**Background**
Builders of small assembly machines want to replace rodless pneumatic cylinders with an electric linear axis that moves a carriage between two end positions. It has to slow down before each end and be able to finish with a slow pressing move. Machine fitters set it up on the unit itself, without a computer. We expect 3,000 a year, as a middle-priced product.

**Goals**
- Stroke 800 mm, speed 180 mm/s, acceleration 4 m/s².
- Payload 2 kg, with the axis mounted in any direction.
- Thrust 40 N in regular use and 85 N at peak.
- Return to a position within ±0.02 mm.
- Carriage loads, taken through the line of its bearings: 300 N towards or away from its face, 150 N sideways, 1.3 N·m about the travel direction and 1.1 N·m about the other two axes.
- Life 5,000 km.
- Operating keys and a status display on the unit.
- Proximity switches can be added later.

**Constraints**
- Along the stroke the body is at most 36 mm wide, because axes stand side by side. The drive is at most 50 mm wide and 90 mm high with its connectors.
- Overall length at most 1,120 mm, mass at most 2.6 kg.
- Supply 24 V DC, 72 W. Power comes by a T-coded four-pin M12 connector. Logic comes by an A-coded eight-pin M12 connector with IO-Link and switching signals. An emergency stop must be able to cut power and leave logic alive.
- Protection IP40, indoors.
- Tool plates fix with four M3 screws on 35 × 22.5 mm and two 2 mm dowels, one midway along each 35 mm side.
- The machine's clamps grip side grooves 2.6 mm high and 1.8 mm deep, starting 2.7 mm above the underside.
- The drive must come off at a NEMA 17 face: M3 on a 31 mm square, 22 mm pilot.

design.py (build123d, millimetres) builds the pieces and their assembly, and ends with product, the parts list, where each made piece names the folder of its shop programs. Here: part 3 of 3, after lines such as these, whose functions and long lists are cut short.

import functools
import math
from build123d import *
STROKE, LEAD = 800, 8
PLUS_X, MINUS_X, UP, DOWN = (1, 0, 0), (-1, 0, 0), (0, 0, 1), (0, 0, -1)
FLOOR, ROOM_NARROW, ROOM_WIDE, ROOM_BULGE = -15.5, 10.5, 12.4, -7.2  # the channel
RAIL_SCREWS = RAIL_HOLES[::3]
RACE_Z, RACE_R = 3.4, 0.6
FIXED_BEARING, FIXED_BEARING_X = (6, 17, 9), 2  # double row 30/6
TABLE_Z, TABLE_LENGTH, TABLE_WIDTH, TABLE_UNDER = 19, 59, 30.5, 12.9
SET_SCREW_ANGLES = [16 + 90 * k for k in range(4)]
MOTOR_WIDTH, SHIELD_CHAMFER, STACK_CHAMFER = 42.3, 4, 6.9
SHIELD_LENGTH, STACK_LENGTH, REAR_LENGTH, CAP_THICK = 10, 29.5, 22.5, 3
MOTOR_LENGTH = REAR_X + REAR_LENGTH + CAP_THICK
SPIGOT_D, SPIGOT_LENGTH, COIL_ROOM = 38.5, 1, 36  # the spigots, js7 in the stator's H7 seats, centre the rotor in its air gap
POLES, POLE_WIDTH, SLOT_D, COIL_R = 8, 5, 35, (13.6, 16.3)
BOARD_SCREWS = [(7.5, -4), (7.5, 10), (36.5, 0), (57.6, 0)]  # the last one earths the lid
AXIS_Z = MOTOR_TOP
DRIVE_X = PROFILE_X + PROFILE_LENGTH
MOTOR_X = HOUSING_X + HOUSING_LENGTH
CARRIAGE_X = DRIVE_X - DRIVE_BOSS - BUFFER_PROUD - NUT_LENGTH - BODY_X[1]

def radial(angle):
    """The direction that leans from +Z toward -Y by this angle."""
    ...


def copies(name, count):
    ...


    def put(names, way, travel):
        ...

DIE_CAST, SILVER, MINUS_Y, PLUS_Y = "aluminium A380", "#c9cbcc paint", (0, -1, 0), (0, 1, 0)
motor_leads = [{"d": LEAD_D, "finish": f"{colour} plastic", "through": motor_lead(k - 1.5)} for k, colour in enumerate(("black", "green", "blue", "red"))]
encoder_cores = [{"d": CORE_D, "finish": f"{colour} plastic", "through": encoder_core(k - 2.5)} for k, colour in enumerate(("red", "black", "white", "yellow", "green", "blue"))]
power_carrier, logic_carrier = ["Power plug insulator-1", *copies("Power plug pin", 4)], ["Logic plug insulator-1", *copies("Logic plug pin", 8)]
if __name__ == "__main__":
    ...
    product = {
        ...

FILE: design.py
        "bodies": {
            "frame": ["Profile-1"],
            "carriage": ["Carriage-1", "Guide block-1", "Ball nut-1", "Strip saddle-1", "Carriage cover-1", *copies("Block screw", 4), *copies("Switch magnet", 2),
                         *copies("Deflector", 2), *copies("Carriage cover screw", 2)],
            "spindle": ["Ball screw-1", "Far bearing inner-1", "Fixed bearing inner-1", "Locknut-1", *copies("Coupling hub", 2), *copies("Hub screw", 2), "Spider-1",
                        "Motor shaft-1", "Rotor-1", *copies("Motor bearing inner", 2), "Encoder magnet-1", "Magnet holder-1"],
        },
        "joins": [
            *[[name, "Profile-1", "glue"] for name in copies("Magnet strip", 2)],
            ["Buffer-1", "End cover-1", "press"], ["Buffer-2", "Drive cover-1", "press"], ["Anti-twist pin-1", "Drive cover-1", "press"],
            ["Far bearing inner-1", "Ball screw-1", "press"],
            # Thread locker, which a tool can undo; the screws of rail, block, hubs, strip and collar have it too
            ["Ball nut-1", "Carriage-1", "glue"], ["Locknut-1", "Ball screw-1", "glue"], ["Bearing ring-1", "Drive cover-1", "glue"],
            *[[name, "Carriage-1", "glue"] for name in copies("Switch magnet", 2)],
            # Its pegs locate the saddle and hold it for assembly; in use the strip presses it against its seat
            ["Strip saddle-1", "Carriage-1", "press"],
            ["Coupling hub-1", "Ball screw-1", "clamp"], ["Coupling hub-2", "Motor shaft-1", "clamp"],
            *[[name, "Motor shaft-1", "press"] for name in copies("Motor bearing inner", 2)],
            # Retaining compound; the rotor's 0.35 N m is 0.2 MPa in its bond
            ["Rotor-1", "Motor shaft-1", "glue"], ["Magnet holder-1", "Motor shaft-1", "glue"], ["Encoder magnet-1", "Magnet holder-1", "glue"],
            ["Lead bush-1", "Rear housing-1", "press"],
            ["Thermal pad-1", "Controller lid-1", "glue"],  # it sticks by its own tacky face
            ["Status lens-1", "Controller frame-1", "glue"], ["Light guide-1", "Controller lid-1", "glue"],
            *[[name, "Main board-1", "solder"] for name in (*power_carrier[1:], *logic_carrier[1:], "Motor socket-1", "Encoder socket-1", "Bridge chip-1", "Earth spring-1", *copies("Key switch", 3))],
            ["Encoder socket-2", "Encoder board-1", "solder"],
            *[[pin, carrier, "press"] for carrier, *pins in (power_carrier, logic_carrier) for pin in pins],
            ["Power plug insulator-1", "Power plug-1", "crimp"], ["Logic plug insulator-1", "Logic plug-1", "crimp"],
            # Keyed plugs with a friction lock, pushed in and pulled out by hand
            ["Motor lead plug-1", "Motor socket-1", "press"], ["Encoder plug-1", "Encoder socket-1", "press"], ["Encoder plug-2", "Encoder socket-2", "press"],
        ],
        "joints": [
            {"name": "travel", "type": "slide", "on": "frame", "moves": "carriage", "at": [CARRIAGE_X, 0, AXIS_Z + FLOOR + RACE_Z], "axis": MINUS_X, "range": [0, STROKE]},
            {"name": "spindle", "type": "hinge", "on": "frame", "moves": "spindle", "at": [DRIVE_X + FIXED_BEARING_X + FIXED_BEARING[2] / 2, 0, AXIS_Z], "axis": PLUS_X},
        ],
        "stops": [{"joint": "travel", "at": 0, "between": ["Ball nut-1", "Buffer-2"]}, {"joint": "travel", "at": STROKE, "between": ["Carriage-1", "Buffer-1"]}],
        "couples": [{"follows": "spindle", "drive": "travel", "ratio": 360 / LEAD, "between": ["Ball screw-1", "Ball nut-1"], "unit": True}],
        "bends": [["Cover strip-1", name] for name in ("Strip saddle-1", "Deflector-1", "Deflector-2", "Carriage-1", "Carriage cover-1")],
        # At 1,350 rpm the motor still gives 0.15 N m; less 0.03 idle, through 8 mm a turn at 90 %, that is 85 N.
        "drives": [{"joint": "travel", "by": ["Stator-1", "Rotor-1"], "rated": 40, "peak": 85, "speed": 180, "brake": False}],
        "tools": [{"on": "Carriage-1", "at": [CARRIAGE_X, 0, AXIS_Z + TABLE_Z], "payload_kg": 2}],
        # Load rail: 24 V, 3 A from pins 1 and 3 of the power plug, through a fuse to the bridge chip; it feeds the motor's two phases (1.8 A, limited at 1.9) by four leads of AWG 24.
        # Braking returns 0.13 J at most, which the windings take: the controller keeps the full current on while the rail stands high.
        # Logic rail: 24 V, 0.3 A from pins 1 and 8 of the logic plug, through a fuse; it feeds two short-circuit-proof outputs, the IO-Link line and the step-down converter.
        # Each plug's 0 V pin reaches the ground plane through a transistor that only its own plus turns on, so swapped wires draw nothing; the logic return has a fuse too.
        # 3.3 V rail: 0.15 A from that converter, for controller, lamps, keys and temperature sensor, and for the encoder by its six-core cable.
        # Functional earth: from pin 4 of the power plug by the rear board screw to the lid and both shells, and by the earth spring to the motor.
        # The two direction inputs come by the logic plug. There is no brake or fan; the machine's emergency stop cuts the load rail outside.
        "cables": motor_leads + encoder_cores,
        "order": [
            {"put": ["Profile-1"]},
            put(copies("Magnet strip", 2), UP, 10),
            put("Guide rail-1", UP, 40),
            put(copies("Rail screw", len(RAIL_SCREWS)), UP, 40),
            {"group": "screw drive", "steps": [
                {"put": ["Carriage-1"]}, put("Guide block-1", DOWN, 15), put(copies("Block screw", 4), UP, 35), put("Strip saddle-1", UP, 15),
                put("Switch magnet-1", MINUS_Y, 15), put("Switch magnet-2", PLUS_Y, 15),
                put(["Ball screw-1", "Ball nut-1"], PLUS_X, 880), put(["Far bearing inner-1", "Far bearing outer-1"], MINUS_X, 15)]},
            # The carriage goes in first, at the far end: its block runs off its keeper onto the rail there, and the long end of the screw trails in the gripper
            put("@screw drive", MINUS_X, 930),
            {"group": "drive cover", "steps": [
                {"put": ["Drive cover-1"]}, put("Buffer-2", MINUS_X, 15), put("Anti-twist pin-1", PLUS_X, 15),
                put(["Fixed bearing inner-1", "Fixed bearing outer-1"], PLUS_X, 25)]},
            put("@drive cover", PLUS_X, 45),
            # These screws stay finger-tight for now. A key in the ball screw's far end holds it, with the nut off the buffers, while the locknut takes 2 N m
            put(copies("Drive cover screw", 4), PLUS_X, 35),
            put("Locknut-1", PLUS_X, 25), put("Bearing ring-1", PLUS_X, 25), put("Coupling hub-1", PLUS_X, 15), put("Hub screw-1", PLUS_Y, 20),
            {"group": "end cover", "steps": [{"put": ["End cover-1"]}, put("Buffer-1", PLUS_X, 15), put("Port plug-1", MINUS_X, 10)]},
            put("@end cover", MINUS_X, 25),
            # The carriage is run up to each cover in turn, so that the nut centres that bearing, and the cover's screws are tightened crosswise to 1.2 N m.
            # The idle torque at both ends then proves the alignment: 0.03 N m at most
            put(copies("End cover screw", 4), MINUS_X, 20),
            {"put": ["Cover strip-1"], "in_place": "threaded"},
            {"put": ["Strip clamp-1"], "path": [[7, 0, 0], [0, 0, 15]]},
            {"put": ["Strip clamp-2"], "path": [[-7, 0, 0], [0, 0, 15]]},
            put(copies("Strip screw", 4), UP, 10),
            {"put": ["Deflector-1"], "path": [[7, 0, 0], [0, 0, 15]]},
            {"put": ["Deflector-2"], "path": [[-7, 0, 0], [0, 0, 15]]},
            put("Carriage cover-1", UP, 15),
            put(copies("Carriage cover screw", 2), UP, 10),
            put("Spider-1", PLUS_X, 15),
            {"group": "rotor", "steps": [
                {"put": ["Motor shaft-1"]}, put("Rotor-1", PLUS_X, 45), put(["Motor bearing inner-1", "Motor bearing outer-1"], MINUS_X, 30),
                put(["Motor bearing inner-2", "Motor bearing outer-2"], PLUS_X, 15),
                {"group": "magnet", "steps": [{"put": ["Magnet holder-1"]}, put("Encoder magnet-1", PLUS_X, 10)]}, put("@magnet", PLUS_X, 10)]},
            {"group": "encoder", "steps": [{"put": ["Encoder board-1"]}, put("Encoder socket-2", MINUS_X, 10), put("Encoder plug-2", UP, 10)]},
            {"group": "main board", "steps": [
                {"put": ["Main board-1"]}, put("Bridge chip-1", UP, 10),
                put([*copies("Key switch", 3), "Motor socket-1", "Encoder socket-1", "Earth spring-1"], DOWN, 10)]},
            {"group": "lid", "steps": [
                {"put": ["Controller lid-1"]}, put(["Power plug-1", *power_carrier], UP, 25), put(["Logic plug-1", *logic_carrier], UP, 25),
                # The nuts take 3 N m and thread locker, while a gauge plate holds the pins of both plugs on the board's pattern
                put(copies("Plug nut", 2), DOWN, 20), put("Light guide-1", DOWN, 15), put("Thermal pad-1", DOWN, 10),
                # The plugs' pins are soldered last, once the board is screwed down, so that they stand free of strain
                put("@main board", DOWN, 35), put(copies("Board screw", len(BOARD_SCREWS)), DOWN, 15),
                # These two hang on the motor's ribbons; one arm pushes them in from the front while the other holds the lid 25 mm above the frame
                {"put": ["Motor lead plug-1", "Encoder plug-1"], "path": [[-6, 0, 0], [0, 0, -10]]}]},
            {"group": "drive", "steps": [
                {"put": ["Front shield-1"]}, put("@rotor", PLUS_X, 40), put(["Stator-1", *copies("Stator coil", POLES)], PLUS_X, 50),
                # The motor's plug goes through the bulkhead's window as the rear housing comes on
                put("Wave washer-1", PLUS_X, 15), put("Rear housing-1", PLUS_X, 20), put("Lead bush-1", PLUS_X, 18),
                put("@encoder", PLUS_X, 15), put(copies("Encoder screw", 2), PLUS_X, 15),
                put("Rear cap-1", PLUS_X, 10), put(copies("Tie screw", 4), PLUS_X, 65),
                # The keypad is bowed to tuck its ends behind the posts
                {"group": "controller frame", "steps": [
                    {"put": ["Controller frame-1"]}, {"put": ["Keypad-1"], "path": [[0, 5, 0.2], [0, 0, 20]]}, {"put": ["Status lens-1"], "path": [[0, 5, 0], [0, 0, 15]]}]},
                put("@controller frame", UP, 15), put(copies("Frame screw", 4), UP, 25), put("@lid", UP, 20), put(copies("Front lid screw", 2) + copies("Rear lid screw", 2), UP, 25),
                put("Coupling hub-2", MINUS_X, 15), put("Hub screw-2", UP, 20), put("Coupling housing-1", MINUS_X, 35), put(copies("Motor screw", 4), MINUS_X, 45)]},
            put("@drive", PLUS_X, 30),
            *[put(name, radial(angle), 12) for name, angle in zip(copies("Collar screw", 4), SET_SCREW_ANGLES)],
        ],
        "show": [{"move": {"travel": STROKE}, "seconds": 4.5}, {"move": {"travel": 0}, "seconds": 4.5}],
        "stands": False,
        "mounted": ["Profile-1"],

        # The forces are rated at the guide, with at most 1.3 N m of roll and 1.1 N m of pitch or yaw: for 5,000 km that is 42 N sideways at the table's face.
        "carries": [{"on": ["Carriage-1"], "newtons": 300}, {"on": ["Carriage-1"], "newtons": 300, "way": UP}, {"on": ["Carriage-1"], "newtons": 150, "way": PLUS_Y}],
        "tolerances": {name: {"features": [{"at": [x, 0, -SPIGOT_D / 2], "size": "js7"}]}
                       for name, x in (("Front shield", SHIELD_LENGTH + SPIGOT_LENGTH / 2), ("Rear housing", -SPIGOT_LENGTH / 2))},
        "spec": {"size": [MOTOR_X + MOTOR_LENGTH, MOTOR_WIDTH, 81.1], "grams": 2329, "volts": 24, "watts": 72, "ip": 40,
                 "mates": [["Carriage-1", "M3"], ["Front shield-1", "NEMA 17"]],
                 "work": [{"drive": "travel", "by": "motor", "out": "travel", "travel": STROKE, "newtons": 40, "rated": 85}]},
    }
